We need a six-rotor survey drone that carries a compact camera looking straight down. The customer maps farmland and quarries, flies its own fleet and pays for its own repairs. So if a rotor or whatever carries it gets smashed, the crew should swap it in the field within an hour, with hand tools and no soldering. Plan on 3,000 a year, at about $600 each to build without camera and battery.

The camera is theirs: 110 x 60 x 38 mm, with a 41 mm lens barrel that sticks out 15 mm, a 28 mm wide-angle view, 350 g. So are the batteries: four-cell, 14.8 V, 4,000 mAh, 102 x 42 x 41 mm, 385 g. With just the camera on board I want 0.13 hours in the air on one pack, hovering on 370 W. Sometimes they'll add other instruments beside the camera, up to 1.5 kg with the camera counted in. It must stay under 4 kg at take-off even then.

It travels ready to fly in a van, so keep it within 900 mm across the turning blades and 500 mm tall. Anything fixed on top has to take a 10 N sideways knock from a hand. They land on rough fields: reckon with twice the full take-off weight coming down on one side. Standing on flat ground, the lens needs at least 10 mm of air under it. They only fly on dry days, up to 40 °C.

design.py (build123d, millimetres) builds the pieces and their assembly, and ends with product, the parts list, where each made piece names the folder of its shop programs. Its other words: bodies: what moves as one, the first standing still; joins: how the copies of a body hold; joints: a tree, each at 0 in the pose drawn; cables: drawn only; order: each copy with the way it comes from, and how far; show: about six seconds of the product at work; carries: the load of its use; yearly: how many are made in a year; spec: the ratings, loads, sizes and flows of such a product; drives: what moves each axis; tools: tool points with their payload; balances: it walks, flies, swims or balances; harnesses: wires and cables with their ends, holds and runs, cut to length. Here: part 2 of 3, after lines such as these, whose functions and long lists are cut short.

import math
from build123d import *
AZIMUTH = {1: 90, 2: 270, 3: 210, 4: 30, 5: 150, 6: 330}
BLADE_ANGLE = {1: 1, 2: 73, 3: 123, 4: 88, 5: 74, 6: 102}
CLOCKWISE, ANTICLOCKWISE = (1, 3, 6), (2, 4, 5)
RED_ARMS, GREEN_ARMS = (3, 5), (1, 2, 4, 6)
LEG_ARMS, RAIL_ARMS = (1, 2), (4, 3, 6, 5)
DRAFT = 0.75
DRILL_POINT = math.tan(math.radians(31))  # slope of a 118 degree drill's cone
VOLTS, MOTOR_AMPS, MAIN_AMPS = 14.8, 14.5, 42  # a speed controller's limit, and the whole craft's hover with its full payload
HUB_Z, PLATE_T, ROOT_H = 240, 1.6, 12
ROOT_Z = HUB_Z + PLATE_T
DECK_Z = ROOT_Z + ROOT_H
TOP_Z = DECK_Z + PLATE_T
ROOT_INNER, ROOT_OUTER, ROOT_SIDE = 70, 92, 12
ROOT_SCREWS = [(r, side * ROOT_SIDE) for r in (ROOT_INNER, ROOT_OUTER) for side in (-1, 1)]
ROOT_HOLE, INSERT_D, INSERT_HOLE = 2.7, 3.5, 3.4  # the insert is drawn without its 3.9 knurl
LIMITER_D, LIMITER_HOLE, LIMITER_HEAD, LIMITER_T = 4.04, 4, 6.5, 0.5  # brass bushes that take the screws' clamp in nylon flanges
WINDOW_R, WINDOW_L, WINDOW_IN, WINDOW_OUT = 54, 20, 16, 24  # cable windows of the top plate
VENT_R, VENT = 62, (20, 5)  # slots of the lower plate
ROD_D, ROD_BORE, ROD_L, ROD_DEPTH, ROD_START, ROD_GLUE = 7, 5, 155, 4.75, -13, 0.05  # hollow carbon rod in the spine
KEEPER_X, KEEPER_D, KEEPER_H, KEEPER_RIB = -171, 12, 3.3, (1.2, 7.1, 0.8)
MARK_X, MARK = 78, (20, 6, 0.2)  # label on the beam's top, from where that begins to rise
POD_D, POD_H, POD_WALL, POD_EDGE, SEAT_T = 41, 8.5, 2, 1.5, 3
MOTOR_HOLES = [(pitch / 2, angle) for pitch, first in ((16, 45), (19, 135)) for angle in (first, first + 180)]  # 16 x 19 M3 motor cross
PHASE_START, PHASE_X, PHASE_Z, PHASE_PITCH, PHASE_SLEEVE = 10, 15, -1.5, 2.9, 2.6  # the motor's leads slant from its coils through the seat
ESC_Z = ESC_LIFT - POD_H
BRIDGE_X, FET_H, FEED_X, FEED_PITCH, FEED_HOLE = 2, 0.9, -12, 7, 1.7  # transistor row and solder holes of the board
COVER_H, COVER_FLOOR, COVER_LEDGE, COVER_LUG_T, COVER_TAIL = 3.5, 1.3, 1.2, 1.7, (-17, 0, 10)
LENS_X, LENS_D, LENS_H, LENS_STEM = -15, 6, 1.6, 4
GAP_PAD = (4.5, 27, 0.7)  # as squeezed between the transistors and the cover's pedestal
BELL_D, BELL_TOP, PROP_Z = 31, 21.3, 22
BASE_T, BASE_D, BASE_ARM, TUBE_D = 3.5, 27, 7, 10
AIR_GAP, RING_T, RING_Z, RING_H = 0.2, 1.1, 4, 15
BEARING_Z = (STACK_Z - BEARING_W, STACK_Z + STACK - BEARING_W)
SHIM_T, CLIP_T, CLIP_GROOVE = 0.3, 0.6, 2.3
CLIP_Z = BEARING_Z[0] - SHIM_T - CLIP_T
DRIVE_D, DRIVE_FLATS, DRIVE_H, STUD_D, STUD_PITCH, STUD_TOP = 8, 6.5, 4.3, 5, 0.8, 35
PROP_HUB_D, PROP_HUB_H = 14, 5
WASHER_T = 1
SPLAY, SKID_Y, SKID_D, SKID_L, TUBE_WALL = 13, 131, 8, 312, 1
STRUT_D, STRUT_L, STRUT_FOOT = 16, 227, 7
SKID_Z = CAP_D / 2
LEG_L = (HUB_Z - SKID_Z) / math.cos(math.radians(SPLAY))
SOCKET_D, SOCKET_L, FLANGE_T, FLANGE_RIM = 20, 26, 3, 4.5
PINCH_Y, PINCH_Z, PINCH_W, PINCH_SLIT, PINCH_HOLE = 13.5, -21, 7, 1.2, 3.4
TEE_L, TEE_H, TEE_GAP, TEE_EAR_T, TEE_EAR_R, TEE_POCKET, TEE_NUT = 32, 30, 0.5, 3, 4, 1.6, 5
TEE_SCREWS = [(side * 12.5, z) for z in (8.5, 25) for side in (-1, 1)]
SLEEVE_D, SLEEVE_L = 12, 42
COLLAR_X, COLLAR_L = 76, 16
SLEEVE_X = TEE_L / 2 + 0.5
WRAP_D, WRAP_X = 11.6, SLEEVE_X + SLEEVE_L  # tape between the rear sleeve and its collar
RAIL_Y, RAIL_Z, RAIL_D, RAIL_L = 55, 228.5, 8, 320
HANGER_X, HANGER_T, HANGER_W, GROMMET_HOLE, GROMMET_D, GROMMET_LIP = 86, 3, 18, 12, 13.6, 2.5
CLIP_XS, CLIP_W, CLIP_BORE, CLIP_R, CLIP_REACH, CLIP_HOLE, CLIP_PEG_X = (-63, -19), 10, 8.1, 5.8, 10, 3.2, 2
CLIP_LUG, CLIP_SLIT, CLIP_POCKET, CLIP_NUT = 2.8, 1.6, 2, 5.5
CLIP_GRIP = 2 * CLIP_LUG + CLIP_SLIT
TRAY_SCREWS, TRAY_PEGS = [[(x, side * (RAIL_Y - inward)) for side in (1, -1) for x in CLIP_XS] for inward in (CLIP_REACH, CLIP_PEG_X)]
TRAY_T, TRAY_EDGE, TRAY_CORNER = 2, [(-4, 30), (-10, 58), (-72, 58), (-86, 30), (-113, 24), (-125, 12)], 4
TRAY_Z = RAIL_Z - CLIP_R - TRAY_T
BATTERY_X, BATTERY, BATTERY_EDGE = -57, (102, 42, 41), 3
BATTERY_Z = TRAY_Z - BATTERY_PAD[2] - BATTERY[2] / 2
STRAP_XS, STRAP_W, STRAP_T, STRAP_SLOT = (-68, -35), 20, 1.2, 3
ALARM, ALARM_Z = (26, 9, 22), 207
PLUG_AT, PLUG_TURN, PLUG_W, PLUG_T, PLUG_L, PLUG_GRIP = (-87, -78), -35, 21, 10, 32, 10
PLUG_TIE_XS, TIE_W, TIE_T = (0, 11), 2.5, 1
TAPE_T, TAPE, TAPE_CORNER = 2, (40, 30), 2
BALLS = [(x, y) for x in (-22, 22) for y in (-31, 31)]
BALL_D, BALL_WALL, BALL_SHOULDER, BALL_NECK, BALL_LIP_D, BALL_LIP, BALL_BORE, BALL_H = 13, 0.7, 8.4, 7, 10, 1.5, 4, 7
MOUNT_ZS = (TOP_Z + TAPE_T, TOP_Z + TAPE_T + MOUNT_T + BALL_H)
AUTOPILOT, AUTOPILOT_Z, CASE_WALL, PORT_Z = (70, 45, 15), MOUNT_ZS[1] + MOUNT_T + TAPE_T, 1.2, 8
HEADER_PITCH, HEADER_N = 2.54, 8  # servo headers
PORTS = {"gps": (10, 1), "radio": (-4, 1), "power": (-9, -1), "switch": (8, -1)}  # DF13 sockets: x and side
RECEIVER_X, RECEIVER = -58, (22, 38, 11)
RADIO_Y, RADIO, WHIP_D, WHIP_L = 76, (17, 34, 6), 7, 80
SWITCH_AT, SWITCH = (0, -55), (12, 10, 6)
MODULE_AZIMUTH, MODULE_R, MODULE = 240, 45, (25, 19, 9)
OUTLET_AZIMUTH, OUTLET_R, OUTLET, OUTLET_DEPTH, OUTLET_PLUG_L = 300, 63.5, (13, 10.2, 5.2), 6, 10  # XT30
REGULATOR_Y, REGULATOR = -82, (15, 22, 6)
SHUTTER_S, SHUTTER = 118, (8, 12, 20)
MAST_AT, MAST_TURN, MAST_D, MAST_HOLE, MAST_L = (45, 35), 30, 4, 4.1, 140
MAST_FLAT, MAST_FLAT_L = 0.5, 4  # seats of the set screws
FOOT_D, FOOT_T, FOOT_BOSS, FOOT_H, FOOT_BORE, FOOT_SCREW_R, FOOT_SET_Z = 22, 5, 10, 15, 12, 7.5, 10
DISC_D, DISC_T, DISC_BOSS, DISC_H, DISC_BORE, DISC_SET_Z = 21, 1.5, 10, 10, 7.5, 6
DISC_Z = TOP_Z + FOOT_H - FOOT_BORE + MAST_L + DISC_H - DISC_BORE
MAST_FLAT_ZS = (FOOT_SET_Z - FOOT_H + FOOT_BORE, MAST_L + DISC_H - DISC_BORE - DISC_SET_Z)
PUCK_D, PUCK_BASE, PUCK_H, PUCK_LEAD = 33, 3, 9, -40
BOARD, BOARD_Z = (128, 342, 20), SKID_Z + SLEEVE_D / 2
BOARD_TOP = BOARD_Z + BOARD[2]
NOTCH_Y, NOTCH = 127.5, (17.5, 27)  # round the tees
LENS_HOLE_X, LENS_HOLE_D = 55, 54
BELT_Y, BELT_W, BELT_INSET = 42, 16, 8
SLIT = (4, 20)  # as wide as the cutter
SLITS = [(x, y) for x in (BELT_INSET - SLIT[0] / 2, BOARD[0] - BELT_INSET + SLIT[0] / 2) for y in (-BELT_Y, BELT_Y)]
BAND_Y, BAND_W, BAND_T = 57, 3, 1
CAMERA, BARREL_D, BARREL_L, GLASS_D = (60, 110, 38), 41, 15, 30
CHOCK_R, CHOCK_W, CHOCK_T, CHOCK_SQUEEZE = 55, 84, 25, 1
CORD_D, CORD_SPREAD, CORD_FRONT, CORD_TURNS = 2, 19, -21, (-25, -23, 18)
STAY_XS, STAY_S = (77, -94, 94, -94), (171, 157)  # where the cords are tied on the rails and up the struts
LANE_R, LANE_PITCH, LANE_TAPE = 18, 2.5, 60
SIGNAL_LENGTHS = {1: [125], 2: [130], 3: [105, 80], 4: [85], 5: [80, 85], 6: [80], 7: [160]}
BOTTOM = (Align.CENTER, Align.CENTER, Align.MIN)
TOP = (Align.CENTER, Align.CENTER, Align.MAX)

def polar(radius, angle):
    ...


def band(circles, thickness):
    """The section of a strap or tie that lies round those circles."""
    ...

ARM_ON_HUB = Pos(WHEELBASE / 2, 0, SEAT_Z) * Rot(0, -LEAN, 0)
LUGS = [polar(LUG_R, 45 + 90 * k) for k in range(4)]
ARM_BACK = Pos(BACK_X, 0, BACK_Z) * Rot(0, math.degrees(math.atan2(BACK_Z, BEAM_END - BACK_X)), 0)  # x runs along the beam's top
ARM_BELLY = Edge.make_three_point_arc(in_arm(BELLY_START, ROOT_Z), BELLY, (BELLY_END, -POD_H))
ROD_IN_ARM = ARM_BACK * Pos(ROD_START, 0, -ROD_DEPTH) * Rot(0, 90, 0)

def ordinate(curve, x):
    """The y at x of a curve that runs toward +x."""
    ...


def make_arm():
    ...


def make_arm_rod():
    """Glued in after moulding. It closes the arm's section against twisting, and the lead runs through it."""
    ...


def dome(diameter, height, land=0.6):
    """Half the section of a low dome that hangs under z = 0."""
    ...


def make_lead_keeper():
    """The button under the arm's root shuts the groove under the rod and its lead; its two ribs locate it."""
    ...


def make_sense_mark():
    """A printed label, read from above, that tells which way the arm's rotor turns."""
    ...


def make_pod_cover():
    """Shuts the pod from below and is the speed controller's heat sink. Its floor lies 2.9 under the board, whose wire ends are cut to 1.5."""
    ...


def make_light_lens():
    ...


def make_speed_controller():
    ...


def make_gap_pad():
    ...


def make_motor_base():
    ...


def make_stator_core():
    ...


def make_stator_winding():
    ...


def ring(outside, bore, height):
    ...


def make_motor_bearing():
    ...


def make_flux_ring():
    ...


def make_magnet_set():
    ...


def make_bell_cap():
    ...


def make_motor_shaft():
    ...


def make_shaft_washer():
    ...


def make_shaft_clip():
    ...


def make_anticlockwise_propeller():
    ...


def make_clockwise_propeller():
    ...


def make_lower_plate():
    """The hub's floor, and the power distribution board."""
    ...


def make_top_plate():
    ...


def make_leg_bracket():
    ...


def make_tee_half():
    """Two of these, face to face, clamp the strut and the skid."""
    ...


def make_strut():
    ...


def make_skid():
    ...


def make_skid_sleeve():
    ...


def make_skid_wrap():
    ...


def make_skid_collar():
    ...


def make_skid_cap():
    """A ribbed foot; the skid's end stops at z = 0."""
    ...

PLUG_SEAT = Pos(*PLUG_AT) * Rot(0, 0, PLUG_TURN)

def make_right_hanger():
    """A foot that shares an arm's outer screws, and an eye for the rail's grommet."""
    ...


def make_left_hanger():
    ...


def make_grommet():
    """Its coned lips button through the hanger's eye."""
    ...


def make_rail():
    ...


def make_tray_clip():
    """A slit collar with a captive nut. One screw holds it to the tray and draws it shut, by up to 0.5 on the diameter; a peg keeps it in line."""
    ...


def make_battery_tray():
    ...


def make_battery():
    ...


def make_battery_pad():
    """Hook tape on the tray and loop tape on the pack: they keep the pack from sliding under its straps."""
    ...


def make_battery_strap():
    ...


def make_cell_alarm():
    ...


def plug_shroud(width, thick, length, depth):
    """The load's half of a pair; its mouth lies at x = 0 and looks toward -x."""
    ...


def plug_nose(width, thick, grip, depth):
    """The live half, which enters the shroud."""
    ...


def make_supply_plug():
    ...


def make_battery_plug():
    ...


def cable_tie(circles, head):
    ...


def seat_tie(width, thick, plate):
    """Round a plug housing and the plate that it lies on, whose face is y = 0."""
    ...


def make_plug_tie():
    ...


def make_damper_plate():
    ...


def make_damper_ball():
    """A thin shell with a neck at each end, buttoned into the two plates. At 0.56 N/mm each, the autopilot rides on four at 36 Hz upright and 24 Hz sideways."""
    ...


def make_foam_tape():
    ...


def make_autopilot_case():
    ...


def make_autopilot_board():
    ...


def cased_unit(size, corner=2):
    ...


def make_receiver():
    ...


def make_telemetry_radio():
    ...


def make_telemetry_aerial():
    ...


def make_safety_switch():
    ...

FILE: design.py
def make_power_module():
    return cased_unit(MODULE)


def make_accessory_outlet():
    return plug_nose(*OUTLET[1:], OUTLET[0], OUTLET_DEPTH)


def make_accessory_plug():
    return plug_shroud(*OUTLET[1:], OUTLET_PLUG_L, OUTLET_DEPTH)


def make_outlet_tie():
    return seat_tie(*OUTLET[1:], PLATE_T)


def make_servo_regulator():
    return cased_unit(REGULATOR)


def make_shutter_interface():
    with BuildPart() as unit:
        Box(*SHUTTER)
        fillet(unit.edges(), 1)
    return unit.part


def make_shutter_tie():
    x, y = 1 - STRUT_D / 2 - SHUTTER[0], SHUTTER[1] / 2 - 1
    return cable_tie([(0, 0, STRUT_D / 2), (x, y, 1), (x, -y, 1)], (STRUT_D / 2 + 1.9, 0))


def mast_socket(depth):
    """Half the section of a drilled seat for the mast, from its mouth at z = 0 downward."""
    bore = MAST_HOLE / 2
    with BuildSketch(Plane.XZ) as section:
        Polygon((0, 0), (0, -depth - bore * DRILL_POINT), (bore, -depth), (bore, -0.3), (bore + 0.3, 0), align=None)
    return section.sketch


def make_mast_foot():
    with BuildPart() as foot:
        Cylinder(FOOT_D / 2, FOOT_T, align=BOTTOM)
        Cylinder(FOOT_BOSS / 2, FOOT_H, align=BOTTOM)
        chamfer(foot.edges().group_by(Axis.Z)[-1], 0.5)
        fillet(foot.edges().filter_by(GeomType.CIRCLE).group_by(Axis.Z)[1].sort_by(SortBy.RADIUS)[0], 0.5)
        revolve(Pos(0, 0, FOOT_H) * mast_socket(FOOT_BORE), Axis.Z, mode=Mode.SUBTRACT)
        with PolarLocations(FOOT_SCREW_R, 2, 90):
            Hole(1.25)
        with Locations((0, 0, FOOT_SET_Z)):
            Cylinder(1.25, FOOT_BOSS, rotation=(0, 90, 0), align=BOTTOM, mode=Mode.SUBTRACT)
    return foot.part


def make_mast_seat():
    with BuildPart() as seat:
        Cylinder(DISC_D / 2, DISC_T, align=BOTTOM)
        Cylinder(DISC_BOSS / 2, DISC_H, align=BOTTOM)
        chamfer(seat.edges().group_by(Axis.Z)[-1], 0.5)
        fillet(seat.edges().filter_by(GeomType.CIRCLE).group_by(Axis.Z)[1].sort_by(SortBy.RADIUS)[0], 0.5)
        revolve(Pos(0, 0, DISC_H) * mast_socket(DISC_BORE), Axis.Z, mode=Mode.SUBTRACT)
        with Locations((0, 0, DISC_SET_Z)):
            Cylinder(1.25, DISC_BOSS, rotation=(0, 90, 0), align=BOTTOM, mode=Mode.SUBTRACT)
    return seat.part


def make_mast():
    with BuildPart() as mast:
        Cylinder(MAST_D / 2, MAST_L, align=BOTTOM)
        with Locations(*[(MAST_D / 2, 0, z) for z in MAST_FLAT_ZS]):  # two flats in one plane keep the compass in line with the hub
            Box(2 * MAST_FLAT, MAST_D, MAST_FLAT_L, mode=Mode.SUBTRACT)
    return mast.part


def make_puck_base():
    with BuildPart() as base:
        Cylinder(PUCK_D / 2, PUCK_BASE, align=BOTTOM)
        fillet(base.edges().group_by(Axis.Z)[0], 1)
        with Locations((0, 0, CASE_WALL)):
            Cylinder(PUCK_D / 2 - CASE_WALL, PUCK_BASE, align=BOTTOM, mode=Mode.SUBTRACT)
    return base.part


def make_puck_board():
    with BuildPart() as board:  # receiver and compass under a ceramic patch
        Cylinder(PUCK_D / 2 - CASE_WALL - 0.2, 2, align=BOTTOM)
        Box(18, 18, 5.5, align=BOTTOM)
    return board.part


def make_puck_dome():
    with BuildPart() as shell:
        Cylinder(PUCK_D / 2, PUCK_H - PUCK_BASE, align=BOTTOM)
        fillet(shell.edges().group_by(Axis.Z)[-1], 4)
        offset(amount=-CASE_WALL, openings=shell.faces().sort_by(Axis.Z)[0])
    return shell.part


# ---------------------------------------------------------------- Camera board

def make_camera_board():
    with BuildPart() as board:
        with BuildSketch() as plan:
            Rectangle(*BOARD[:2], align=(Align.MIN, Align.CENTER))
            with Locations((0, -NOTCH_Y), (0, NOTCH_Y)):
                Rectangle(2 * NOTCH[0], NOTCH[1], mode=Mode.SUBTRACT)
            fillet(plan.vertices(), 2.5)
            with Locations(*SLITS):
                SlotOverall(SLIT[1], SLIT[0], rotation=90, mode=Mode.SUBTRACT)
            with Locations((LENS_HOLE_X, 0)):
                Circle(LENS_HOLE_D / 2, mode=Mode.SUBTRACT)
        extrude(amount=BOARD[2])
    return board.part


def make_camera_chock():
    """The camera is wedged between two of these round-backed foam blocks."""
    with BuildPart() as chock:
        with BuildSketch() as plan:
            Circle(CHOCK_R)
            with Locations((CAMERA[0] / 2 - CHOCK_SQUEEZE, 0)):
                Rectangle(CHOCK_R, CHOCK_W, align=(Align.MIN, Align.CENTER), mode=Mode.INTERSECT)
            fillet(plan.vertices().filter_by(lambda v: abs(v.Y) > 1), 2)
        extrude(amount=CHOCK_T)
    return chock.part


def make_camera():
    """It lies on its face; the lens points to -z."""
    with BuildPart() as camera:
        Box(*CAMERA, align=BOTTOM)
        fillet(camera.edges().filter_by(Axis.X), 5)
        chamfer(camera.faces().filter_by(Axis.X).edges(), 1)
        with BuildSketch(Plane.XZ):
            rim = BARREL_D / 2
            Polygon((0, 0), (0, 3 - BARREL_L), (GLASS_D / 2, 3 - BARREL_L), (GLASS_D / 2, 2.2 - BARREL_L), (GLASS_D / 2 - 0.8, 2.2 - BARREL_L), (GLASS_D / 2 + 1.5, -BARREL_L),
                    (rim - 2.5, -BARREL_L), (rim - 2.5, 2 - BARREL_L), (rim, 2 - BARREL_L), (rim, -8), (LENS_HOLE_D / 2, -8), (LENS_HOLE_D / 2, 0), align=None)
        revolve(axis=Axis.Z)
        with Locations((0, -6, CAMERA[2])):  # screen
            Box(42, 54, 1, mode=Mode.SUBTRACT)
        with Locations(*[(x, 27, CAMERA[2]) for x in (-15, -5, 5, 15)]):  # keys
            Cylinder(3, 1.6)
        with Locations(*[(CAMERA[0] / 2, y, CAMERA[2] - 7) for y in (10, 26)]):  # mode dial and shutter button
            Cylinder(5, 5, rotation=(0, 90, 0))
    return camera.part


def make_camera_glass():
    with BuildPart() as glass:
        revolve(dome(GLASS_D, 2.5), Axis.Z)
    return glass.part


def make_camera_strap():
    """Under the board, up through its slits, and over the chocks and the camera."""
    chock = math.sqrt(CHOCK_R**2 - (BELT_Y - BELT_W / 2) ** 2)
    front, rear, deck = BELT_INSET, BOARD[0] - BELT_INSET, BOARD[2]
    corners = [(front, 0), (rear, 0), (rear, deck), (LENS_HOLE_X + chock, deck + CHOCK_T), (LENS_HOLE_X + CAMERA[0] / 2, deck + CAMERA[2]),
               (LENS_HOLE_X - CAMERA[0] / 2, deck + CAMERA[2]), (LENS_HOLE_X - chock, deck + CHOCK_T), (front, deck)]
    with BuildPart() as strap:
        with BuildSketch(Plane.XZ):
            add(band([(x, z, 0) for x, z in corners], STRAP_T))
        extrude(amount=BELT_W / 2, both=True)
        with Locations(Pos(front, 0, deck) * Rot(0, math.degrees(math.atan2(LENS_HOLE_X - chock - front, CHOCK_T)), 0) * Pos(-3.2, 0, 17)):  # buckle
            Box(6, BELT_W + 5, 22)
    return strap.part


def make_rubber_band():
    with BuildPart() as rubber:
        with BuildSketch(Plane.XZ):
            add(band([(0, 0, 0), (BOARD[0], 0, 0), (BOARD[0], BOARD[2], 0), (0, BOARD[2], 0)], BAND_T))
        extrude(amount=BAND_W / 2, both=True)
    return rubber.part


def make_board_lashing():
    """A cord that passes under the skid before and behind the board, and twice over its top."""
    top, rear = BOARD_TOP - SKID_Z + CORD_D / 2, BOARD[0] + CORD_D
    with BuildPart() as lashing:
        with BuildLine() as path:
            ends = [(CORD_FRONT, (SLEEVE_D + CORD_D) / 2), (rear, (SKID_D + CORD_D) / 2)]
            for x, r in ends:
                ThreePointArc((x, -r, 0), (x, 0, -r), (x, r, 0))
            for side in (-1, 1):
                (x0, r0), (x1, r1) = ends
                FilletPolyline((x0, side * r0, 0), (x0, side * r0, 3), (-CORD_D, side * CORD_SPREAD, top), (x1, side * CORD_SPREAD, top), (x1, side * r1, 3), (x1, side * r1, 0), radius=CORD_D)
        with BuildSketch(Plane(path.wire() @ 0, z_dir=path.wire() % 0)):
            Circle(CORD_D / 2)
        sweep(path=path.wire())
    return lashing.part


def make_skid_lashing():
    """A further turn of cord beside the tee."""
    with BuildPart() as turn:
        Torus((SLEEVE_D + CORD_D) / 2, CORD_D / 2)
    return turn.part


def whipping(diameter, turns):
    """Turns of cord round a tube, with their knot."""
    with BuildPart() as cord:
        with BuildSketch(Plane.XZ):
            with Locations(((diameter + CORD_D) / 2, 0)):
                with GridLocations(0, 0.9 * CORD_D, 1, turns):
                    Circle(CORD_D / 2)
        revolve(axis=Axis.Z)
        with Locations((-diameter / 2 - 2 * CORD_D, 0, 0)):
            Torus(1.2 * CORD_D, 0.6 * CORD_D, rotation=(60, 0, 0))
    return cord.part


def make_strut_lashing():
    return whipping(STRUT_D, 3)


def make_rail_lashing():
    return whipping(RAIL_D, 3)


# ---------------------------------------------------------------- Standard parts

def screw(d, length, head_d, head_h, key, edge):
    with BuildPart() as piece:
        Cylinder(head_d / 2, head_h, align=BOTTOM)
        fillet(piece.edges().group_by(Axis.Z)[-1], edge)
        Cylinder(d / 2, length, align=TOP)
        chamfer(piece.edges().group_by(Axis.Z)[0], 0.12 * d)
        with BuildSketch(Plane.XY.offset(head_h)):
            RegularPolygon(key / 2, 6, major_radius=False)
        extrude(amount=-0.55 * head_h, mode=Mode.SUBTRACT)
    return piece.part


def nut(d, flats, high, collar):
    with BuildPart() as piece:
        with BuildSketch():
            RegularPolygon(flats / 2, 6, major_radius=False)
        extrude(amount=high)
        Cylinder(0.47 * flats, collar, align=BOTTOM)
        Hole(d / 2)
    return piece.part


def make_root_screw():
    return screw(2.5, 6, 4.5, 2.5, 2, 0.25)


def make_long_screw():
    return screw(2.5, 10, 4.5, 2.5, 2, 0.25)


def make_motor_screw():
    return screw(3, 6, 5.7, 1.65, 2, 1.4)


def make_cover_screw():
    return screw(2.2, 6.5, 4.2, 1.8, 1.5, 0.9)


def make_pinch_screw():
    return screw(3, 12, 5.5, 3, 2.5, 0.3)


def make_tray_screw():
    return screw(3, 14, 5.7, 1.65, 2, 1.4)


def make_set_screw():
    with BuildPart() as piece:
        Cylinder(1.25, 3, align=TOP)
        chamfer(piece.edges().group_by(Axis.Z)[0], 0.3)
        with BuildSketch():
            RegularPolygon(0.65, 6, major_radius=False)
        extrude(amount=-1.2, mode=Mode.SUBTRACT)
    return piece.part


def make_tee_nut():
    return nut(2.5, TEE_NUT, 2, 2.75)


def make_pinch_nut():
    return nut(3, 5.5, 2.4, 4)


def make_tray_nut():
    return nut(3, CLIP_NUT, 2.4, 4)


def make_propeller_nut():
    return nut(STUD_D, 8, 4.7, 6.2)


def make_root_insert():
    with BuildPart() as insert:
        Cylinder(INSERT_D / 2, ROOT_H, align=TOP)
        Hole(1.25)
    return insert.part


def make_flange_limiter():
    """Its head lies under the screw's. Drawn without its knurl"""
    with BuildPart() as limiter:
        Cylinder(LIMITER_D / 2, FLANGE_T, align=BOTTOM)
        Cylinder(LIMITER_HEAD / 2, LIMITER_T, align=TOP)
        Hole(ROOT_HOLE / 2 + 0.05)
    return limiter.part


def make_propeller_washer():
    return ring(10, 5.3, WASHER_T)


# ---------------------------------------------------------------- Places

SPOKE = {n: Rot(0, 0, angle) for n, angle in AZIMUTH.items()}
POD = {n: spoke * ARM_ON_HUB for n, spoke in SPOKE.items()}
ROTOR = {n: pod * Rot(0, 0, BLADE_ANGLE[n] - AZIMUTH[n]) for n, pod in POD.items()}
PODS, ROTORS = list(POD.values()), list(ROTOR.values())
SIDES = [Rot(0, 0, 0), Rot(0, 0, 180)]
FLIP, ALONG_X = Rot(180, 0, 0), Rot(0, 90, 0)
SKIDS = [side * Pos(0, SKID_Y, SKID_Z) for side in SIDES]
SKID_ENDS = [skid * side * ALONG_X for skid in SKIDS for side in SIDES]
LEGS = [skid * Rot(SPLAY, 0, 0) for skid in SKIDS]
KEEPER_SLOPE = math.degrees(math.atan((ordinate(ARM_BELLY, KEEPER_X + 1) - ordinate(ARM_BELLY, KEEPER_X - 1)) / 2))
KEEPER = Pos(KEEPER_X, 0, ordinate(ARM_BELLY, KEEPER_X)) * Rot(0, -KEEPER_SLOPE, 0)
PINCH_FACE = PINCH_W / 2 + (SOCKET_L + PINCH_Z) * math.tan(math.radians(DRAFT))
TEE_FACE = TEE_GAP / 2 + TEE_EAR_T
CORNERS = [(1, 1), (-1, -1), (1, -1), (-1, 1)]  # of the hangers: two right-handed, then two left-handed
FLANGE_SEATS = [[SPOKE[n] * Pos(r, y, HUB_Z - FLANGE_T) for n in arms for r, y in screws] for arms, screws in ((RAIL_ARMS, ROOT_SCREWS[2:]), (LEG_ARMS, ROOT_SCREWS))]
PLUG = PLUG_SEAT * Pos(PLUG_GRIP - PLUG_L / 2, 0, TRAY_Z - PLUG_T / 2)
MAST = Pos(*MAST_AT, 0) * Rot(0, 0, MAST_TURN)
MODULE_PLACE = Rot(0, 0, MODULE_AZIMUTH) * Pos(MODULE_R, 0, ROOT_Z)
OUTLET_PLACE = Rot(0, 0, OUTLET_AZIMUTH) * Pos(OUTLET_R, 0, TOP_Z)
OUTLET_MOUTH = OUTLET_PLACE * Pos(OUTLET[0] / 2, 0, OUTLET[2] / 2)
REGULATOR_PLACE = Pos(0, REGULATOR_Y, TOP_Z)
SHUTTER_PLACE = LEGS[0] * Pos(-(STRUT_D + SHUTTER[0]) / 2, 0, SHUTTER_S)
ALARM_PLACE = Pos(STRAP_XS[0], -(BATTERY[1] + ALARM[1]) / 2 - STRAP_T, ALARM_Z)
CAMERA_PLACE = Pos(LENS_HOLE_X, 0, BOARD_TOP)


def placed(piece, places):
    return [place * piece for place in places]


if __name__ == "__main__":
    assembly = Compound(children=[
        Pos(0, 0, HUB_Z) * make_lower_plate(),  # Lower plate-1
        Pos(0, 0, DECK_Z) * make_top_plate(),  # Top plate-1
        *placed(make_arm(), PODS),  # Arm
        *placed(make_arm_rod(), [pod * ROD_IN_ARM for pod in PODS]),  # Arm rod
        *placed(make_lead_keeper(), [pod * KEEPER for pod in PODS]),  # Lead keeper
        *placed(make_sense_mark(), [POD[n] * ARM_BACK * Pos(MARK_X, 0, 0) for n in CLOCKWISE]),  # Clockwise mark
        *placed(make_sense_mark(), [POD[n] * ARM_BACK * Pos(MARK_X, 0, 0) for n in ANTICLOCKWISE]),  # Anticlockwise mark
        *placed(make_root_insert(), [spoke * Pos(r, y, DECK_Z) for spoke in SPOKE.values() for r, y in ROOT_SCREWS]),  # Root insert
        *placed(make_root_screw(), [spoke * Pos(r, y, TOP_Z) for spoke in SPOKE.values() for r, y in ROOT_SCREWS]),  # Top screw
        *placed(make_root_screw(), [SPOKE[n] * Pos(r, y, HUB_Z) * FLIP for n in RAIL_ARMS for r, y in ROOT_SCREWS[:2]]),  # Lower screw
        *placed(make_flange_limiter(), FLANGE_SEATS[0] + FLANGE_SEATS[1]),  # Flange limiter
        *placed(make_long_screw(), [seat * Pos(0, 0, -LIMITER_T) * FLIP for seat in FLANGE_SEATS[0]]),  # Hanger screw
        *placed(make_long_screw(), [seat * Pos(0, 0, -LIMITER_T) * FLIP for seat in FLANGE_SEATS[1]]),  # Bracket screw
        *placed(make_speed_controller(), [pod * Pos(0, 0, ESC_Z) for pod in PODS]),  # Speed controller
        *placed(make_gap_pad(), [pod * Pos(BRIDGE_X, 0, ESC_Z - FET_H - GAP_PAD[2]) for pod in PODS]),  # Gap pad
        *placed(make_pod_cover(), [pod * Pos(0, 0, -POD_H) for pod in PODS]),  # Pod cover
        *placed(make_cover_screw(), [pod * Pos(x, y, -POD_H - COVER_LUG_T) * FLIP for pod in PODS for x, y in LUGS]),  # Cover screw
        *placed(make_light_lens(), [POD[n] * Pos(LENS_X, 0, -POD_H - COVER_H) for n in RED_ARMS]),  # Red lens
        *placed(make_light_lens(), [POD[n] * Pos(LENS_X, 0, -POD_H - COVER_H) for n in GREEN_ARMS]),  # Green lens
        *placed(make_motor_base(), PODS),  # Motor base
        *placed(make_stator_core(), PODS),  # Stator core
        *placed(make_stator_winding(), PODS),  # Stator winding
        *placed(make_motor_bearing(), [pod * Pos(0, 0, z) for pod in PODS for z in BEARING_Z]),  # Motor bearing
        *placed(make_motor_screw(), [pod * Pos(*polar(*hole), -SEAT_T) * FLIP for pod in PODS for hole in MOTOR_HOLES]),  # Motor screw
        *placed(make_bell_cap(), ROTORS),  # Bell cap
        *placed(make_flux_ring(), [rotor * Pos(0, 0, RING_Z) for rotor in ROTORS]),  # Flux ring
        *placed(make_magnet_set(), ROTORS),  # Magnet set
        *placed(make_motor_shaft(), ROTORS),  # Motor shaft
        *placed(make_shaft_washer(), [rotor * Pos(0, 0, CLIP_Z + CLIP_T) for rotor in ROTORS]),  # Shaft washer
        *placed(make_shaft_clip(), [rotor * Pos(0, 0, CLIP_Z) for rotor in ROTORS]),  # Shaft clip
        *placed(make_clockwise_propeller(), [ROTOR[n] * Pos(0, 0, PROP_Z) for n in CLOCKWISE]),  # Clockwise propeller
        *placed(make_anticlockwise_propeller(), [ROTOR[n] * Pos(0, 0, PROP_Z) for n in ANTICLOCKWISE]),  # Anticlockwise propeller
        *placed(make_propeller_washer(), [rotor * Pos(0, 0, PROP_Z + PROP_HUB_H) for rotor in ROTORS]),  # Propeller washer
        *placed(make_propeller_nut(), [rotor * Pos(0, 0, PROP_Z + PROP_HUB_H + WASHER_T) for rotor in ROTORS]),  # Propeller nut
        *placed(make_leg_bracket(), [leg * Pos(0, 0, LEG_L) for leg in LEGS]),  # Leg bracket
        *placed(make_pinch_screw(), [leg * Pos(PINCH_FACE, PINCH_Y, LEG_L + PINCH_Z) * ALONG_X for leg in LEGS]),  # Pinch screw
        *placed(make_pinch_nut(), [leg * Pos(-PINCH_FACE, PINCH_Y, LEG_L + PINCH_Z) * ALONG_X * FLIP for leg in LEGS]),  # Pinch nut
        *placed(make_strut(), [leg * Pos(0, 0, STRUT_FOOT) for leg in LEGS]),  # Strut
        *placed(make_tee_half(), [leg * side for leg in LEGS for side in SIDES]),  # Tee half
        *placed(make_long_screw(), [leg * Pos(x, -TEE_FACE, z) * Rot(90, 0, 0) for leg in LEGS for x, z in TEE_SCREWS]),  # Tee screw
        *placed(make_tee_nut(), [leg * Pos(x, TEE_FACE, z) * Rot(-90, 0, 30) for leg in LEGS for x, z in TEE_SCREWS]),  # Tee nut
        *placed(make_skid(), [skid * Pos(-SKID_L / 2, 0, 0) * ALONG_X for skid in SKIDS]),  # Skid
        *placed(make_skid_sleeve(), [end * Pos(0, 0, SLEEVE_X) for end in SKID_ENDS]),  # Skid sleeve
        *placed(make_skid_collar(), [end * Pos(0, 0, COLLAR_X) for end in SKID_ENDS]),  # Skid collar
        *placed(make_skid_cap(), [end * Pos(0, 0, SKID_L / 2) for end in SKID_ENDS]),  # Skid cap
        *placed(make_skid_wrap(), [Pos(WRAP_X, side * SKID_Y, SKID_Z) * ALONG_X for side in (1, -1)]),  # Skid wrap
        *placed(make_right_hanger(), [side * Pos(HANGER_X, RAIL_Y, HUB_Z) for side in SIDES]),  # Right hanger
        *placed(make_left_hanger(), [side * Pos(HANGER_X, -RAIL_Y, HUB_Z) for side in SIDES]),  # Left hanger
        *placed(make_grommet(), [Pos(u * HANGER_X + HANGER_T / 2, v * RAIL_Y, RAIL_Z) * ALONG_X for u, v in CORNERS]),  # Grommet
        *placed(make_rail(), [Pos(-RAIL_L / 2, side * RAIL_Y, RAIL_Z) * ALONG_X for side in (1, -1)]),  # Rail
        Pos(0, 0, TRAY_Z) * make_battery_tray(),  # Battery tray-1
        *placed(make_tray_clip(), [Pos(x, side * RAIL_Y, TRAY_Z + TRAY_T) * Rot(0, 0, -90 * side) for side in (1, -1) for x in CLIP_XS]),  # Tray clip
        *placed(make_tray_screw(), [Pos(x, y, TRAY_Z) * FLIP for x, y in TRAY_SCREWS]),  # Tray screw
        *placed(make_tray_nut(), [Pos(x, y, TRAY_Z + TRAY_T + CLIP_GRIP) * Rot(0, 0, 90) for x, y in TRAY_SCREWS]),  # Tray nut
        Pos(BATTERY_X, 0, BATTERY_Z) * make_battery(),  # Battery-1
        Pos(BATTERY_X, 0, TRAY_Z) * make_battery_pad(),  # Battery pad-1
        *placed(make_battery_strap(), [Pos(x, 0, BATTERY_Z) for x in STRAP_XS]),  # Battery strap
        ALARM_PLACE * make_cell_alarm(),  # Cell alarm-1
        PLUG * make_supply_plug(),  # Supply plug-1
        PLUG * make_battery_plug(),  # Battery plug-1
        *placed(make_plug_tie(), [PLUG_SEAT * Pos(x, 0, TRAY_Z) * Rot(0, 180, 0) * Plane.YZ.location for x in PLUG_TIE_XS]),  # Plug tie
        MODULE_PLACE * make_power_module(),  # Power module-1
        OUTLET_MOUTH * make_accessory_outlet(),  # Accessory outlet-1
        OUTLET_PLACE * Plane.YZ.location * make_outlet_tie(),  # Outlet tie-1
        OUTLET_MOUTH * make_accessory_plug(),  # Accessory plug-1
        REGULATOR_PLACE * make_servo_regulator(),  # Servo regulator-1
        *placed(make_damper_plate(), [Pos(0, 0, z) for z in MOUNT_ZS]),  # Damper plate
        *placed(make_damper_ball(), [Pos(x, y, MOUNT_ZS[1] - BALL_H / 2) for x, y in BALLS]),  # Damper ball
        *placed(make_foam_tape(), [Pos(0, 0, TOP_Z), Pos(0, 0, AUTOPILOT_Z - TAPE_T)]),  # Foam tape
        Pos(0, 0, AUTOPILOT_Z) * make_autopilot_case(),  # Autopilot case-1
        Pos(0, 0, AUTOPILOT_Z) * make_autopilot_board(),  # Autopilot board-1
        Pos(RECEIVER_X, 0, TOP_Z) * make_receiver(),  # Receiver-1
        Pos(0, RADIO_Y, TOP_Z) * make_telemetry_radio(),  # Telemetry radio-1
        Pos(0, RADIO_Y + RADIO[1] / 2 + 5, TOP_Z + RADIO[2] / 2) * make_telemetry_aerial(),  # Telemetry aerial-1
        Pos(*SWITCH_AT, TOP_Z) * make_safety_switch(),  # Safety switch-1
        SHUTTER_PLACE * make_shutter_interface(),  # Shutter interface-1
        LEGS[0] * Pos(0, 0, SHUTTER_S) * make_shutter_tie(),  # Shutter tie-1
        MAST * Pos(0, 0, TOP_Z) * make_mast_foot(),  # Mast foot-1
        *placed(make_root_screw(), [MAST * Pos(0, side * FOOT_SCREW_R, DECK_Z) * FLIP for side in (-1, 1)]),  # Foot screw
        MAST * Pos(0, 0, TOP_Z + FOOT_H - FOOT_BORE) * make_mast(),  # Mast-1
        MAST * Pos(0, 0, DISC_Z) * FLIP * make_mast_seat(),  # Mast seat-1
        *placed(make_set_screw(), [MAST * Pos(MAST_D / 2 - MAST_FLAT + 3, 0, z) * ALONG_X for z in (TOP_Z + FOOT_SET_Z, DISC_Z - DISC_SET_Z)]),  # Set screw
        MAST * Pos(0, 0, DISC_Z) * make_puck_base(),  # Puck base-1
        MAST * Pos(0, 0, DISC_Z + CASE_WALL) * make_puck_board(),  # Puck board-1
        MAST * Pos(0, 0, DISC_Z + PUCK_BASE) * make_puck_dome(),  # Puck dome-1
        Pos(0, 0, BOARD_Z) * make_camera_board(),  # Camera board-1
        *placed(make_camera_chock(), [CAMERA_PLACE * side for side in SIDES]),  # Camera chock
        CAMERA_PLACE * make_camera(),  # Camera-1
        CAMERA_PLACE * Pos(0, 0, 3 - BARREL_L) * make_camera_glass(),  # Camera glass-1
        *placed(make_camera_strap(), [Pos(0, side * BELT_Y, BOARD_Z) for side in (1, -1)]),  # Camera strap
        *placed(make_rubber_band(), [Pos(0, side * BAND_Y, BOARD_Z) for side in (1, -1)]),  # Rubber band
        *placed(make_board_lashing(), [Pos(0, side * SKID_Y, SKID_Z) for side in (1, -1)]),  # Board lashing
        *placed(make_skid_lashing(), [Pos(x, side * SKID_Y, SKID_Z) * ALONG_X for side in (1, -1) for x in CORD_TURNS]),  # Skid lashing

        *placed(make_strut_lashing(), [leg * Pos(0, 0, high) * side for leg, high, side in zip(LEGS, STAY_S, SIDES)]),  # Strut lashing
        *placed(make_rail_lashing(), [Pos(x, v * RAIL_Y, RAIL_Z) * Rot(0, -90, 0) for x, (_, v) in zip(STAY_XS, CORNERS)]),  # Rail lashing
    ])


# ---------------------------------------------------------------- Wiring
# VBAT, 14.8 V from the battery: XT90 (the only hard disconnect), AWG10 leads, power module, the lower plate's planes; from there an XT30 and an arm lead
#   to each speed controller. No fuse lies in this path, since one that opened would stop rotors in flight; the accessory outlet has one of 5 A.
#   Hover takes 25 A, and 42 A with the full payload. Each speed controller measures its current and holds it to 14.5 A, so full thrust takes 87 A, for seconds.
#   The pack has no cut-off of its own: at low voltage the cell alarm sounds and the autopilot lands.
# Each speed controller drives its motor by three leads, reads the rotor's angle from them, and feeds the arm's light.
#   All six are wired alike. Each stores its sense, which is written through its signal lead on the bench and shown by its arm's label: 1, 3 and 6 clockwise, 2, 4 and 5 anticlockwise.
#   The arm leads here are cut to their places; a spare arm's signal lead is as long as arm 3's.
# +5V, 5.3 V 2.25 A from the power module: autopilot, and from it receiver, radio and satellite puck.
# +5V SERVO, from the regulator on the accessory outlet: the autopilot's output rail at header 8, and from it the shutter interface. The camera has its own battery.
# The safety switch inhibits the autopilot's outputs; a speed controller without pulses stops its motor.

def point(place, x, y, z):
    return list((place * Pos(x, y, z)).position)


def way(place, x, y, z):
    return list(((place * Pos(x, y, z)).position - place.position).normalized())


def header(end, column):
    """A servo header of the autopilot: outputs in the rear end (1), inputs in the front end (-1)."""
    return {"on": "Autopilot board-1", "by": "Dupont 3", "at": [end * AUTOPILOT[0] / 2, ((HEADER_N + 1) / 2 - column) * HEADER_PITCH, AUTOPILOT_Z + PORT_Z],
            "out": [end, 0, 0], "row": [0, 0, -1], "keyed": "numbered sleeves"}


def port(name, pins):
    x, side = PORTS[name]
    return {"on": "Autopilot board-1", "by": f"DF13 {pins}", "at": [x, side * AUTOPILOT[1] / 2, AUTOPILOT_Z + PORT_Z - 1.5], "out": [0, side, 0], "row": [1, 0, 0]}


def end_on(copy, by, place, at, out, row, **more):
    return {"on": copy, "by": by, "at": point(place, *at), "out": way(place, *out), "row": way(place, *row), **more}


def hub_lane(column, angle, z):
    return [*polar(LANE_R + LANE_PITCH * column, angle), z]


def hub_tape(column):
    return {"by": "tape", "on": "Lower plate-1", "at": hub_lane(column, LANE_TAPE, ROOT_Z + 1.5), "along": [*polar(1, LANE_TAPE - 90), 0]}


def to_output(column, azimuth):
    """Between the hub plates round to the rear window, and up through it; the longer leads are taped down on the way."""
    turn = azimuth if azimuth < MODULE_AZIMUTH else azimuth - 360
    y, z = header(1, column)["at"][1], DECK_Z - 2.5
    first, *second = SIGNAL_LENGTHS[column]
    ring_way = [hub_lane(column, math.copysign(angle, turn), z) for angle in range(abs(turn) - 30, LANE_TAPE + 20 if second else 20, -30)]
    return [first, [*polar(WINDOW_R - 12, azimuth), z], *ring_way, *(["tape", *second] if second else []), [WINDOW_R - 12, y, z - 1], [WINDOW_R + 3, y, TOP_Z + 5]]


def link(name, after, first, second, via, wires, cover=None, holds=None):
    """A harness from end a to end b; each wire is net, pin, size and amps."""
    run = {"via": ["a", *via, "b"], **({"cover": cover} if cover else {})}
    return {"name": name, "after": after, "ends": {"a": first, "b": second}, "holds": holds or {}, "runs": [run],
            "wires": [[net, f"a.{pin}", f"b.{pin}", size, amps] for net, pin, size, amps in wires]}


def data_wires(*nets):
    return [(net, pin, "AWG28 red" if net[0] == "+" else "AWG28 black", 0.3 if net in ("+5V", "GND") else 0.01) for pin, net in enumerate(nets, 1)]


def arm_lead(n):
    """Soldered to its board on the bench and drawn through the rod from the pod; its two plugs go on afterwards, and a dab of glue holds it in the rod's mouth."""
    def in_rod(along):
        return {"at": point(POD[n] * ROD_IN_ARM, 0, 0, along), "along": way(POD[n] * ROD_IN_ARM, 0, 0, 1)}

    return {"name": f"Arm lead {n}", "after": f"Speed controller-{n}",
            "ends": {"hub": {"board": "Lower plate-1", "ref": f"J{n}", "out": way(SPOKE[n], 1, 0, 0), "after": f"@arm {n}", "fitted_in_place": True, "keyed": "its own arm's socket"},
                     "pod": {"board": f"Speed controller-{n}", "ref": "J1", "out": way(POD[n], -1, 0, 0)}, "output": {**header(1, n), "after": "@mount", "fitted_in_place": True}},
            "holds": {"fork": {"at": point(SPOKE[n], ROOT_INNER - 7, 0, ROOT_Z + 5), "along": way(SPOKE[n], 1, 0, 0)},
                      "root": {"by": "glue", "on": f"Arm rod-{n}", **in_rod(2)}, "tip": in_rod(ROD_L - 2), **({"tape": hub_tape(n)} if SIGNAL_LENGTHS[n][1:] else {})},
            "runs": [["hub", 13, "fork"], {"via": ["fork", 37, "root", ROD_L - 4, "tip"], "cover": "shrink"}, ["tip", 15.4, "pod"],
                     {"via": ["fork", *to_output(n, AZIMUTH[n]), "output"], "cover": "twisted"}],
            "wires": [["VBAT>FEED", "hub.2", "pod.1", "AWG16 PTFE red", MOTOR_AMPS], ["GND", "hub.1", "pod.4", "AWG16 PTFE black", MOTOR_AMPS],
                      ["PWM", "output.1", "pod.2", "AWG28 orange", 0.01], ["GND", "output.3", "pod.3", "AWG28 brown", 0.01]]}


def motor_leads(n):
    """They stand in the board's open bay as it goes in, and are then bent over and soldered, one by one, to lands on its open face."""
    return link(f"Motor leads {n}", f"Speed controller-{n}", end_on(f"Stator winding-{n}", "lead", POD[n], (PHASE_X, 0, PHASE_Z), (0.3, 0, -1), (0, 1, 0), pitch=PHASE_PITCH),
                {"board": f"Speed controller-{n}", "ref": "J2", "out": way(POD[n], 1, 0, -0.4)}, [12.3],
                [(phase, pin, "AWG18 silicone black", MOTOR_AMPS) for pin, phase in enumerate("UVW", 1)])


def strut_tie(height, angle):
    return {"tie": "Strut-1", "at": point(LEGS[0], *polar(STRUT_D / 2 + 1.5, angle), height), "along": way(LEGS[0], 0, 0, -1)}


def mast_tie(z):
    return {"tie": "Mast-1", "at": point(MAST, *polar(MAST_D / 2 + 1.6, PUCK_LEAD), z), "along": [0, 0, -1]}


HERE = Location()
MAIN_PAIR = [("VBAT", 1, "AWG10 silicone red", MAIN_AMPS), ("GND", 2, "AWG10 silicone black", MAIN_AMPS)]
SERVO_WIRES, SERVO_RAIL = [[("PULSE", 1, "AWG26 white", 0.01), (plus, 2, "AWG26 red", 0.1), ("GND", 3, "AWG26 black", 0.1)] for plus in ("+5V", "+5V SERVO")]
PACK_END = Pos(BATTERY_X - BATTERY[0] / 2, 0, BATTERY_Z)
HARNESSES = [
    *[arm_lead(n) for n in AZIMUTH], *[motor_leads(n) for n in AZIMUTH],
    link("Battery lead", "Battery-1", end_on("Battery-1", "lead", PACK_END, (0, -13, 9), (-1, -0.6, 0), (0, 0, -1), pitch=6),
         end_on("Supply plug-1", "XT90", PLUG, (-PLUG_GRIP, 0, 0), (-1, 0, 0), (0, 1, 0), drawn="Battery plug-1"), [70, [-124, -38, 211]], MAIN_PAIR),
    link("Supply lead", "Plug tie-1", end_on("Supply plug-1", "solder", PLUG, (PLUG_L - PLUG_GRIP, 0, 0), (1, 0, 0), (0, 1, 0), pitch=11),
         end_on("Power module-1", "lead", MODULE_PLACE, (MODULE[0] / 2, 0, 5.5), (1, 0, 0), (0, -1, 0), pitch=6), [80, [-52, -88, 226], [-40, -70, 244]], MAIN_PAIR),
    link("Module lead", "Power module-1", end_on("Power module-1", "lead", MODULE_PLACE, (-MODULE[0] / 2, 0, 5.5), (-1, 0, 0), (0, -1, 0), pitch=6),
         {"board": "Lower plate-1", "ref": "J7", "out": way(MODULE_PLACE, 1, 0, 0)}, [31], MAIN_PAIR),
    link("Balance lead", "Cell alarm-1", end_on("Battery-1", "lead", PACK_END, (0, -13, -5), (-1, -0.6, 0), (0, 0, 1), pitch=1.5),
         end_on("Cell alarm-1", "JST XH 5", ALARM_PLACE, (-ALARM[0] / 2, 0, -2), (-1, 0, 0), (0, 0, 1)), [55, [-115, -25, 198], [-103, -31, 202]],
         [(f"CELL{k}", k + 1, f"AWG24 silicone {colour}", 0.02) for k, colour in enumerate(("black", "blue", "yellow", "white", "red"))]),
    link("Outlet lead", "Power module-1", {"board": "Lower plate-1", "ref": "J8", "out": way(OUTLET_PLACE, 1, 0, 0)},
         end_on("Accessory outlet-1", "solder", OUTLET_PLACE, (-OUTLET[0] / 2, 0, OUTLET[2] / 2), (-1, 0, 0), (0, 1, 0), pitch=5, after="Accessory outlet-1"), [39],
         [("AUX", 1, "AWG20 silicone red", 5), ("GND", 2, "AWG20 silicone black", 5)]),
    link("Regulator lead", "Servo regulator-1", end_on("Accessory outlet-1", "XT30", OUTLET_MOUTH, (OUTLET_PLUG_L, 0, 0), (1, 0, 0), (0, 1, 0), drawn="Accessory plug-1"),
         end_on("Servo regulator-1", "lead", REGULATOR_PLACE, (REGULATOR[0] / 2, 0, REGULATOR[2] / 2), (1, 0, 0), (0, -1, 0), pitch=2), [50, [37, -85, 259], [22, -83, 259]],
         [("AUX", 1, "AWG22 silicone red", 1), ("GND", 2, "AWG22 silicone black", 1)], "shrink"),
    link("Servo rail lead", "Servo regulator-1", end_on("Servo regulator-1", "lead", REGULATOR_PLACE, (4, REGULATOR[1] / 2, REGULATOR[2] / 2), (0.6, 1, 0), (1, 0, 0), pitch=1.2), header(1, 8),
         [68, [24, -46, 259], "lobe", 48, [64, -22, 266], [60, -10, 274]], SERVO_RAIL[1:], "twisted",
         {"lobe": {"by": "tape", "on": "Top plate-1", "at": [*polar(WINDOW_R, AZIMUTH[6]), TOP_Z + 1.2], "along": [1, 0, 0]}}),
    link("Power cable", "@mount", end_on("Power module-1", "DF13 6", MODULE_PLACE, (MODULE[0] / 2 - 2.5, 0, MODULE[2]), (0, 0, 1), (0, 1, 0)), port("power", 6),
         [45, [-19, -43, 272]], data_wires("+5V", "+5V", "CURRENT", "VOLTAGE", "GND", "GND")),
    link("Receiver lead", "Receiver-1", end_on("Receiver-1", "Dupont 3", HERE, (RECEIVER_X, RECEIVER[1] / 2, TOP_Z + RECEIVER[2] / 2), (0, 1, 0), (0, 0, -1), keyed="numbered sleeves"), header(-1, 1),
         [65, [-58, 44, 268], [-58, 34, 277], [-58, 18, 277]], SERVO_WIRES),
    link("Radio cable", "Telemetry radio-1", end_on("Telemetry radio-1", "DF13 4", HERE, (0, RADIO_Y - RADIO[1] / 2, TOP_Z + RADIO[2] / 2), (0, -1, 0), (1, 0, 0), keyed="label"), port("radio", 4),
         [40], data_wires("+5V", "RX>TX", "TX>RX", "GND"), "twisted"),
    link("Switch lead", "Safety switch-1", end_on("Safety switch-1", "lead", Pos(*SWITCH_AT, TOP_Z), (0, SWITCH[1] / 2, SWITCH[2] / 2), (0, 1, 0), (1, 0, 0), pitch=1.3), port("switch", 3),
         [35], data_wires("+3V3", "LAMP", "SAFETY"), "twisted"),
    link("Puck cable", "Puck base-1", end_on("Puck board-1", "lead", MAST * Rot(0, 0, PUCK_LEAD), (PUCK_D / 2 - 2.5, 0, DISC_Z), (0.6, 0, -1), (0, 1, 0), pitch=0.8), port("gps", 6),
         [70, "upper", 37, "lower", 75, [34, 46, 277], [16, 42, 275]], data_wires("+5V", "RX>TX", "TX>RX", "SCL", "SDA", "GND"), "braid", {"upper": mast_tie(DISC_Z - 65), "lower": mast_tie(TOP_Z + 45)}),
    link("Shutter lead", "Rail lashing-1", end_on("Shutter interface-1", "lead", SHUTTER_PLACE, (0, 0, SHUTTER[2] / 2), (0, 0, 1), (0, 1, 0), pitch=1), header(1, 7),
         [70, point(LEGS[0], -14, -8, STAY_S[0]), "strut", 130, [-18, 90, 218], [-34, 108, 234], [-46, 96, 254], "edge", 90, [-25, 44, 264], [-23, 30, 287], "case", 85, [45, 12, 288], [62, 4, 284], [59, -6, 278]],
         SERVO_RAIL, "shrink",
         {"strut": strut_tie(STAY_S[0] + 20, 200), "edge": {"by": "tape", "on": "Top plate-1", "at": [*polar(VENT_R + 6, 120), TOP_Z + 1.6], "along": [*polar(1, 120), 0]},
          "case": {"by": "tape", "on": "Autopilot case-1", "at": [10, 14, AUTOPILOT_Z + AUTOPILOT[2] + 1.6], "along": [1, 0, 0]}}),
    link("Camera lead", "Board lashing-1", end_on("Shutter interface-1", "lead", SHUTTER_PLACE, (0, 0, -SHUTTER[2] / 2), (0, 0, -1), (0, 1, 0), pitch=1),
         end_on("Camera-1", "jack", CAMERA_PLACE, (-12, CAMERA[1] / 2, CAMERA[2] / 2), (0, 1, 0), (1, 0, 0)), [48, point(LEGS[0], -6, 10, 88), "strut", 90, [28, 118, 48]],
         data_wires("SHUTTER", "FOCUS", "GND"), "shrink", {"strut": strut_tie(68, 70)}),
]


# ---------------------------------------------------------------- Product

def copies(name, count, group=1):
    """The names of count copies; with group, those of that arm or leg."""
    return [f"{name}-{(group - 1) * count + k + 1}" for k in range(count)]


def made(folder, material, finish, **more):
    return {"folder": folder, "material": material, "finish": finish, **more}


def bought(name, material, finish, grams, **more):
    return {"bought": name, "material": material, "finish": finish, "grams": grams, **more}


def thread(male, d, pitch, start, end):
    return {"male": male, "d": d, "pitch": pitch, "from": list(start), "to": list(end)}


def put(names, direction, travel):
    return {"put": [names] if isinstance(names, str) else names, "from": list(direction), "travel": travel}


def wind(names):
    return {"put": names, "in_place": "wound"}


def propeller(n):
    return f"Clockwise propeller-{CLOCKWISE.index(n) + 1}" if n in CLOCKWISE else f"Anticlockwise propeller-{ANTICLOCKWISE.index(n) + 1}"


def mark(n):
    return propeller(n).replace("propeller", "mark")


def lens(n):
    return f"Red lens-{RED_ARMS.index(n) + 1}" if n in RED_ARMS else f"Green lens-{GREEN_ARMS.index(n) + 1}"


def bell(n):
    return [f"{name}-{n}" for name in ("Bell cap", "Flux ring", "Magnet set", "Motor shaft", "Shaft washer", "Shaft clip")]


def arm_steps(n):
    """An arm is built on the bench, set on its pegs and screwed at once, with its hanger or bracket; a post of the assembly nest carries its pod meanwhile."""
    up, down = way(POD[n], 0, 0, 1), way(POD[n], 0, 0, -1)
    if n in RAIL_ARMS:
        k = RAIL_ARMS.index(n) + 1
        own, flange, limiters, screws = [put(copies("Lower screw", 2, k), DOWN, 15)], HANGERS[k - 1], copies("Flange limiter", 2, k), copies("Hanger screw", 2, k)
    else:
        own, flange, limiters, screws = [], f"Leg bracket-{n}", copies("Flange limiter", 4, n + 2), copies("Bracket screw", 4, n)
    return [
        {"group": f"cover {n}", "steps": [{"put": [f"Pod cover-{n}"]}, put(lens(n), down, 10), put(f"Gap pad-{n}", up, 10)]},
        {"group": f"arm {n}", "steps": [
            {"put": [f"Arm-{n}"]}, put(f"Arm rod-{n}", down, 20),
            put(copies("Root insert", 4, n), UP, 20),
            put([f"Motor base-{n}", f"Stator core-{n}", f"Stator winding-{n}", *copies("Motor bearing", 2, n), *bell(n)], up, 20),
            put(copies("Motor screw", 4, n), down, 20),
            put(f"Speed controller-{n}", down, 20),
            put(f"Lead keeper-{n}", way(POD[n] * KEEPER, 0, 0, -1), 15),
            put(f"@cover {n}", down, 20),
            put(copies("Cover screw", 4, n), down, 15),
            put(mark(n), up, 10)]},
        {"group": f"flange {n}", "steps": [{"put": [flange]}, put(limiters, DOWN, 40)]},
        put(f"@arm {n}", UP, 30), *own, put(f"@flange {n}", DOWN, 20), put(screws, DOWN, 40)]


def leg_steps(k):
    leg = LEGS[k - 1]
    inward, outward, ends = way(leg, 0, -1, 0), way(leg, 0, 1, 0), (way(leg, 1, 0, 0), way(leg, -1, 0, 0))
    outer, inner = copies("Tee half", 2, k)
    return [
        {"group": f"leg {k}", "steps": [
            {"put": [outer]}, put(f"Skid-{k}", inward, 20), put(f"Strut-{k}", inward, 20), put(inner, inward, 20),
            put(copies("Tee screw", 4, k), inward, 20), put(copies("Tee nut", 4, k), outward, 15),
            *[put(copy, end, SKID_L / 2) for name in SKID_RUBBERS for copy, end in zip(copies(name, 2, k), ends)]]},
        put(f"@leg {k}", way(leg, 0, 0, -1), 30), put(f"Pinch screw-{k}", ends[0], 20), put(f"Pinch nut-{k}", ends[1], 15)]


def spin(turns, yaw=0):
    """All rotors after so many turns; yaw puts the anticlockwise ones ahead."""
    return {f"rotor {n}": 360 * (turns + (yaw if n in ANTICLOCKWISE else 0)) for n in AZIMUTH}


UP, DOWN = (0, 0, 1), (0, 0, -1)
SKID_RUBBERS = ("Skid sleeve", "Skid collar", "Skid cap")
HANGERS = copies("Right hanger", 2) + copies("Left hanger", 2)
NYLON = "PA6-GF30"
LAMINATE = "phenolic laminate"
BLACK, CARBON, CORD, WEBBING = "#151517 plastic", "#101114 plastic", "#e6d6ac fabric", "#0c0c0d fabric"
MOTOR = "brushless outrunner motor 2512, 850 KV, 16.8 V 14.5 A, 8 mm seat with M5"
FLIGHT_CONTROLLER = "autopilot 5 V 2 W with gyroscopes, accelerometers and barometer, 8 inputs and 8 outputs"
PUCK = "GNSS receiver with compass, 33 mm puck, 5 V 0.25 W"
TELEMETRY = "telemetry radio 915 MHz, 5 V 0.5 W, with whip aerial"
COMPACT = "compact camera with 28 mm lens, remote socket and its own battery"
XT90 = "XT90 plug pair, 45 A, 90 A for seconds"
XT30 = "XT30 plug pair, 15 A"
RIGID_FOAM, SOFT_FOAM = "rigid closed-cell PVC foam, 60 kg/m3, modulus 40 MPa or more", "soft PE foam, 30 kg/m3"

product = {
    "name": "Hexacopter survey drone",
    "yearly": 3000,
    "pieces": {
        "Lower plate": made("lower_plate", "FR4", BLACK),
        "Top plate": made("top_plate", "FR4", BLACK),
        "Arm": made("arm", NYLON, BLACK),
        "Lead keeper": made("lead_keeper", NYLON, BLACK),
        "Speed controller": made("speed_controller", "FR4", "green plastic"),
        "Pod cover": made("pod_cover", "aluminium A380", "#151517 paint"),
        "Red lens": made("light_lens", "PC", "#ff4a3a plastic"),
        "Green lens": made("light_lens", "PC", "#4aff7a plastic"),
        "Clockwise propeller": made("clockwise_propeller", NYLON, BLACK),
        "Anticlockwise propeller": made("anticlockwise_propeller", NYLON, BLACK),
        "Leg bracket": made("leg_bracket", NYLON, BLACK),
        "Tee half": made("tee_half", NYLON, BLACK),
        "Skid sleeve": made("skid_sleeve", "rubber EPDM", "black rubber"),
        "Skid collar": made("skid_collar", "rubber EPDM", "#5c5850 rubber"),
        "Skid cap": made("skid_cap", "rubber EPDM", "#2a2927 rubber"),
        "Right hanger": made("right_hanger", NYLON, BLACK),
        "Left hanger": made("left_hanger", NYLON, BLACK),
        "Grommet": made("grommet", "rubber EPDM", "black rubber"),
        "Battery tray": made("battery_tray", LAMINATE, BLACK),
        "Damper plate": made("damper_plate", LAMINATE, BLACK),
        "Tray clip": made("tray_clip", NYLON, BLACK),
        "Foam tape": made("foam_tape", "foam", "dark grey foam"),
        "Mast foot": made("mast_foot", "aluminium 6061-T6", "aluminium"),
        "Mast": made("mast", "aluminium 7075-T6", "aluminium"),
        "Mast seat": made("mast_seat", "aluminium 6061-T6", "aluminium"),
        "Camera board": made("camera_board", "foam", "#f0d8a0 foam", grade=RIGID_FOAM),
        "Camera chock": made("camera_chock", "foam", "#35322e foam", grade=SOFT_FOAM),
        "Arm rod": bought("roll-wrapped carbon fibre tube 7 x 5 x 155, half its plies at 45 degrees", "carbon fibre", CARBON, 4.5),
        "Strut": bought("carbon fibre tube 16 x 14 x 227", "carbon fibre", CARBON, 17),
        "Skid": bought("carbon fibre tube 8 x 6 x 312", "carbon fibre", CARBON, 11),
        "Rail": bought("carbon fibre tube 8 x 6 x 320", "carbon fibre", CARBON, 11),
        "Gap pad": bought("insulating thermal gap pad 27 x 4.5 x 1, 6 W/mK, soft", "silicone", "grey rubber", 0.4),
        "Clockwise mark": bought("self-adhesive polyester label 20 x 6, printed CW", "polyester film", "white plastic", 0.03),
        "Anticlockwise mark": bought("self-adhesive polyester label 20 x 6, printed CCW", "polyester film", "#f0b020 plastic", 0.03),
        "Motor base": bought(MOTOR, "aluminium 7075", "black anodised", 5.5, threads=[thread(False, 3, 0.5, (*polar(*hole), 0), (*polar(*hole), BASE_T)) for hole in MOTOR_HOLES]),
        "Stator core": bought(MOTOR, "silicon steel", "steel", 19),
        "Stator winding": bought(MOTOR, "copper", "copper", 8.5),
        "Motor bearing": bought(MOTOR, "bearing steel", "steel", 0.8),
        "Bell cap": bought(MOTOR, "aluminium 7075", "black anodised", 5, threads=[thread(True, STUD_D, STUD_PITCH, (0, 0, PROP_Z + DRIVE_H), (0, 0, STUD_TOP))]),
        "Flux ring": bought(MOTOR, "steel", "blackened steel", 12),
        "Magnet set": bought(MOTOR, "neodymium", "nickel", 9),
        "Motor shaft": bought(MOTOR, "hardened steel", "steel", 1.3),
        "Shaft washer": bought(MOTOR, "brass", "brass", 0.02),
        "Shaft clip": bought(MOTOR, "spring steel", "blackened steel", 0.08),
        "Flange limiter": bought("knurled, headed compression limiter for M2.5, 4 x 3, head 6.5", "brass", "brass", 0.27),
        "Damper ball": bought("hollow damping ball 13 mm for 7 mm holes, silicone Shore 30 A", "silicone", "#1d9bc4 rubber", 0.6),
        "Battery": bought("lithium polymer battery pack 4S, 14.8 V 4000 mAh 30C, with balance lead", "pouch cells in shrink wrap", "#0f4fb4 plastic", 385),
        "Battery pad": bought("self-adhesive hook-and-loop tape pair 30 x 90", "fabric", WEBBING, 2),
        "Battery strap": bought("hook-and-loop strap 20 x 220", "fabric", "#3a3f50 fabric", 4),
        "Cell alarm": bought("cell voltage monitor with low-voltage alarm, 2S to 6S", "ABS", BLACK, 9),
        "Supply plug": bought(XT90, "PA6", "#f0b020 plastic", 7.5),
        "Battery plug": bought(XT90, "PA6", "#f0b020 plastic", 7.5),
        **{name: bought("cable tie 2.5 x 100, nylon, 80 N", "pa6", BLACK, 0.3, flexible=True) for name in ("Plug tie", "Outlet tie")},
        "Power module": bought("power module 100 A with voltage and current sensor, output 5.3 V 2.25 A", "circuit board in shrink sleeve", "dark grey plastic", 12),
        **{name: bought(XT30, "PA6", "#f0b020 plastic", 1) for name in ("Accessory outlet", "Accessory plug")},
        "Servo regulator": bought("step-down regulator (BEC), input 7 to 26 V, output 5 V 2 A", "circuit board in shrink sleeve", BLACK, 4),
        "Autopilot case": bought(FLIGHT_CONTROLLER, "ABS", "#26272b plastic", 12),
        "Autopilot board": bought(FLIGHT_CONTROLLER, "FR4", BLACK, 22),
        "Receiver": bought("radio control receiver 2.4 GHz, 9 channels, 5 V 0.2 W", "ABS", "#26272b plastic", 13),
        "Telemetry radio": bought(TELEMETRY, "circuit board in shrink sleeve", "#1f7a66 plastic", 8),
        "Telemetry aerial": bought(TELEMETRY, "ABS", BLACK, 8),
        "Safety switch": bought("lit safety push switch, 3.3 V, with lead", "ABS", "#b02018 plastic", 2),
        "Shutter interface": bought("camera shutter interface for a servo output, 5 V", "ABS", "white plastic", 4),
        "Shutter tie": bought("cable tie 2.5 x 100, nylon, 80 N, white", "pa6", "white plastic", 0.3, flexible=True),
        "Puck base": bought(PUCK, "ASA", BLACK, 2),
        "Puck board": bought(PUCK, "FR4", "green plastic", 11),
        "Puck dome": bought(PUCK, "ASA", "white plastic", 2),
        "Camera": bought(COMPACT, "magnesium", "#151517 paint", 345),
        "Camera glass": bought(COMPACT, "glass", "#2b2c30 plastic", 5),
        "Camera strap": bought("hook-and-loop strap 16 x 400 with buckle", "fabric", WEBBING, 7),
        "Rubber band": bought("rubber band 3 x 1 x 120", "rubber NR", "#c89a48 rubber", 0.9),
        "Board lashing": bought("braided polyester cord 2 x 600", "polyester cord", CORD, 1.5),
        "Skid lashing": bought("braided polyester cord 2 x 80", "polyester cord", CORD, 0.2),
        "Skid wrap": bought("cloth tape 9.5 x 200, wound on", "fabric", "#d9cbb0 fabric", 0.5),
        "Strut lashing": bought("braided polyester cord 2 x 250", "polyester cord", CORD, 0.6),
        "Rail lashing": bought("braided polyester cord 2 x 150", "polyester cord", "#8f887a fabric", 0.4),
        # Screws in inserts, motor bases and mast fittings go in with thread locker.
        "Root insert": {"bought": "INSERT M2.5x12"},
        **{name: {"bought": "ISO4762 M2.5x6", "finish": "stainless steel"} for name in ("Top screw", "Foot screw")},
        "Lower screw": {"bought": "ISO4762 M2.5x6", "finish": "blackened steel"},
        **{name: {"bought": "ISO4762 M2.5x10", "finish": "blackened steel"} for name in ("Hanger screw", "Bracket screw", "Tee screw")},
        "Motor screw": {"bought": "ISO7380 M3x6"},
        "Cover screw": {"bought": "TAPPING 2.2x6.5", "finish": "blackened steel"},
        "Pinch screw": {"bought": "ISO4762 M3x12", "finish": "blackened steel"},
        "Tray screw": {"bought": "ISO7380 M3x14", "finish": "blackened steel"},
        "Set screw": {"bought": "ISO4026 M2.5x3"},
        "Tee nut": {"bought": "ISO10511 M2.5", "finish": "blackened steel"},
        "Pinch nut": {"bought": "ISO10511 M3", "finish": "blackened steel"},
        "Tray nut": {"bought": "ISO10511 M3", "finish": "blackened steel"},
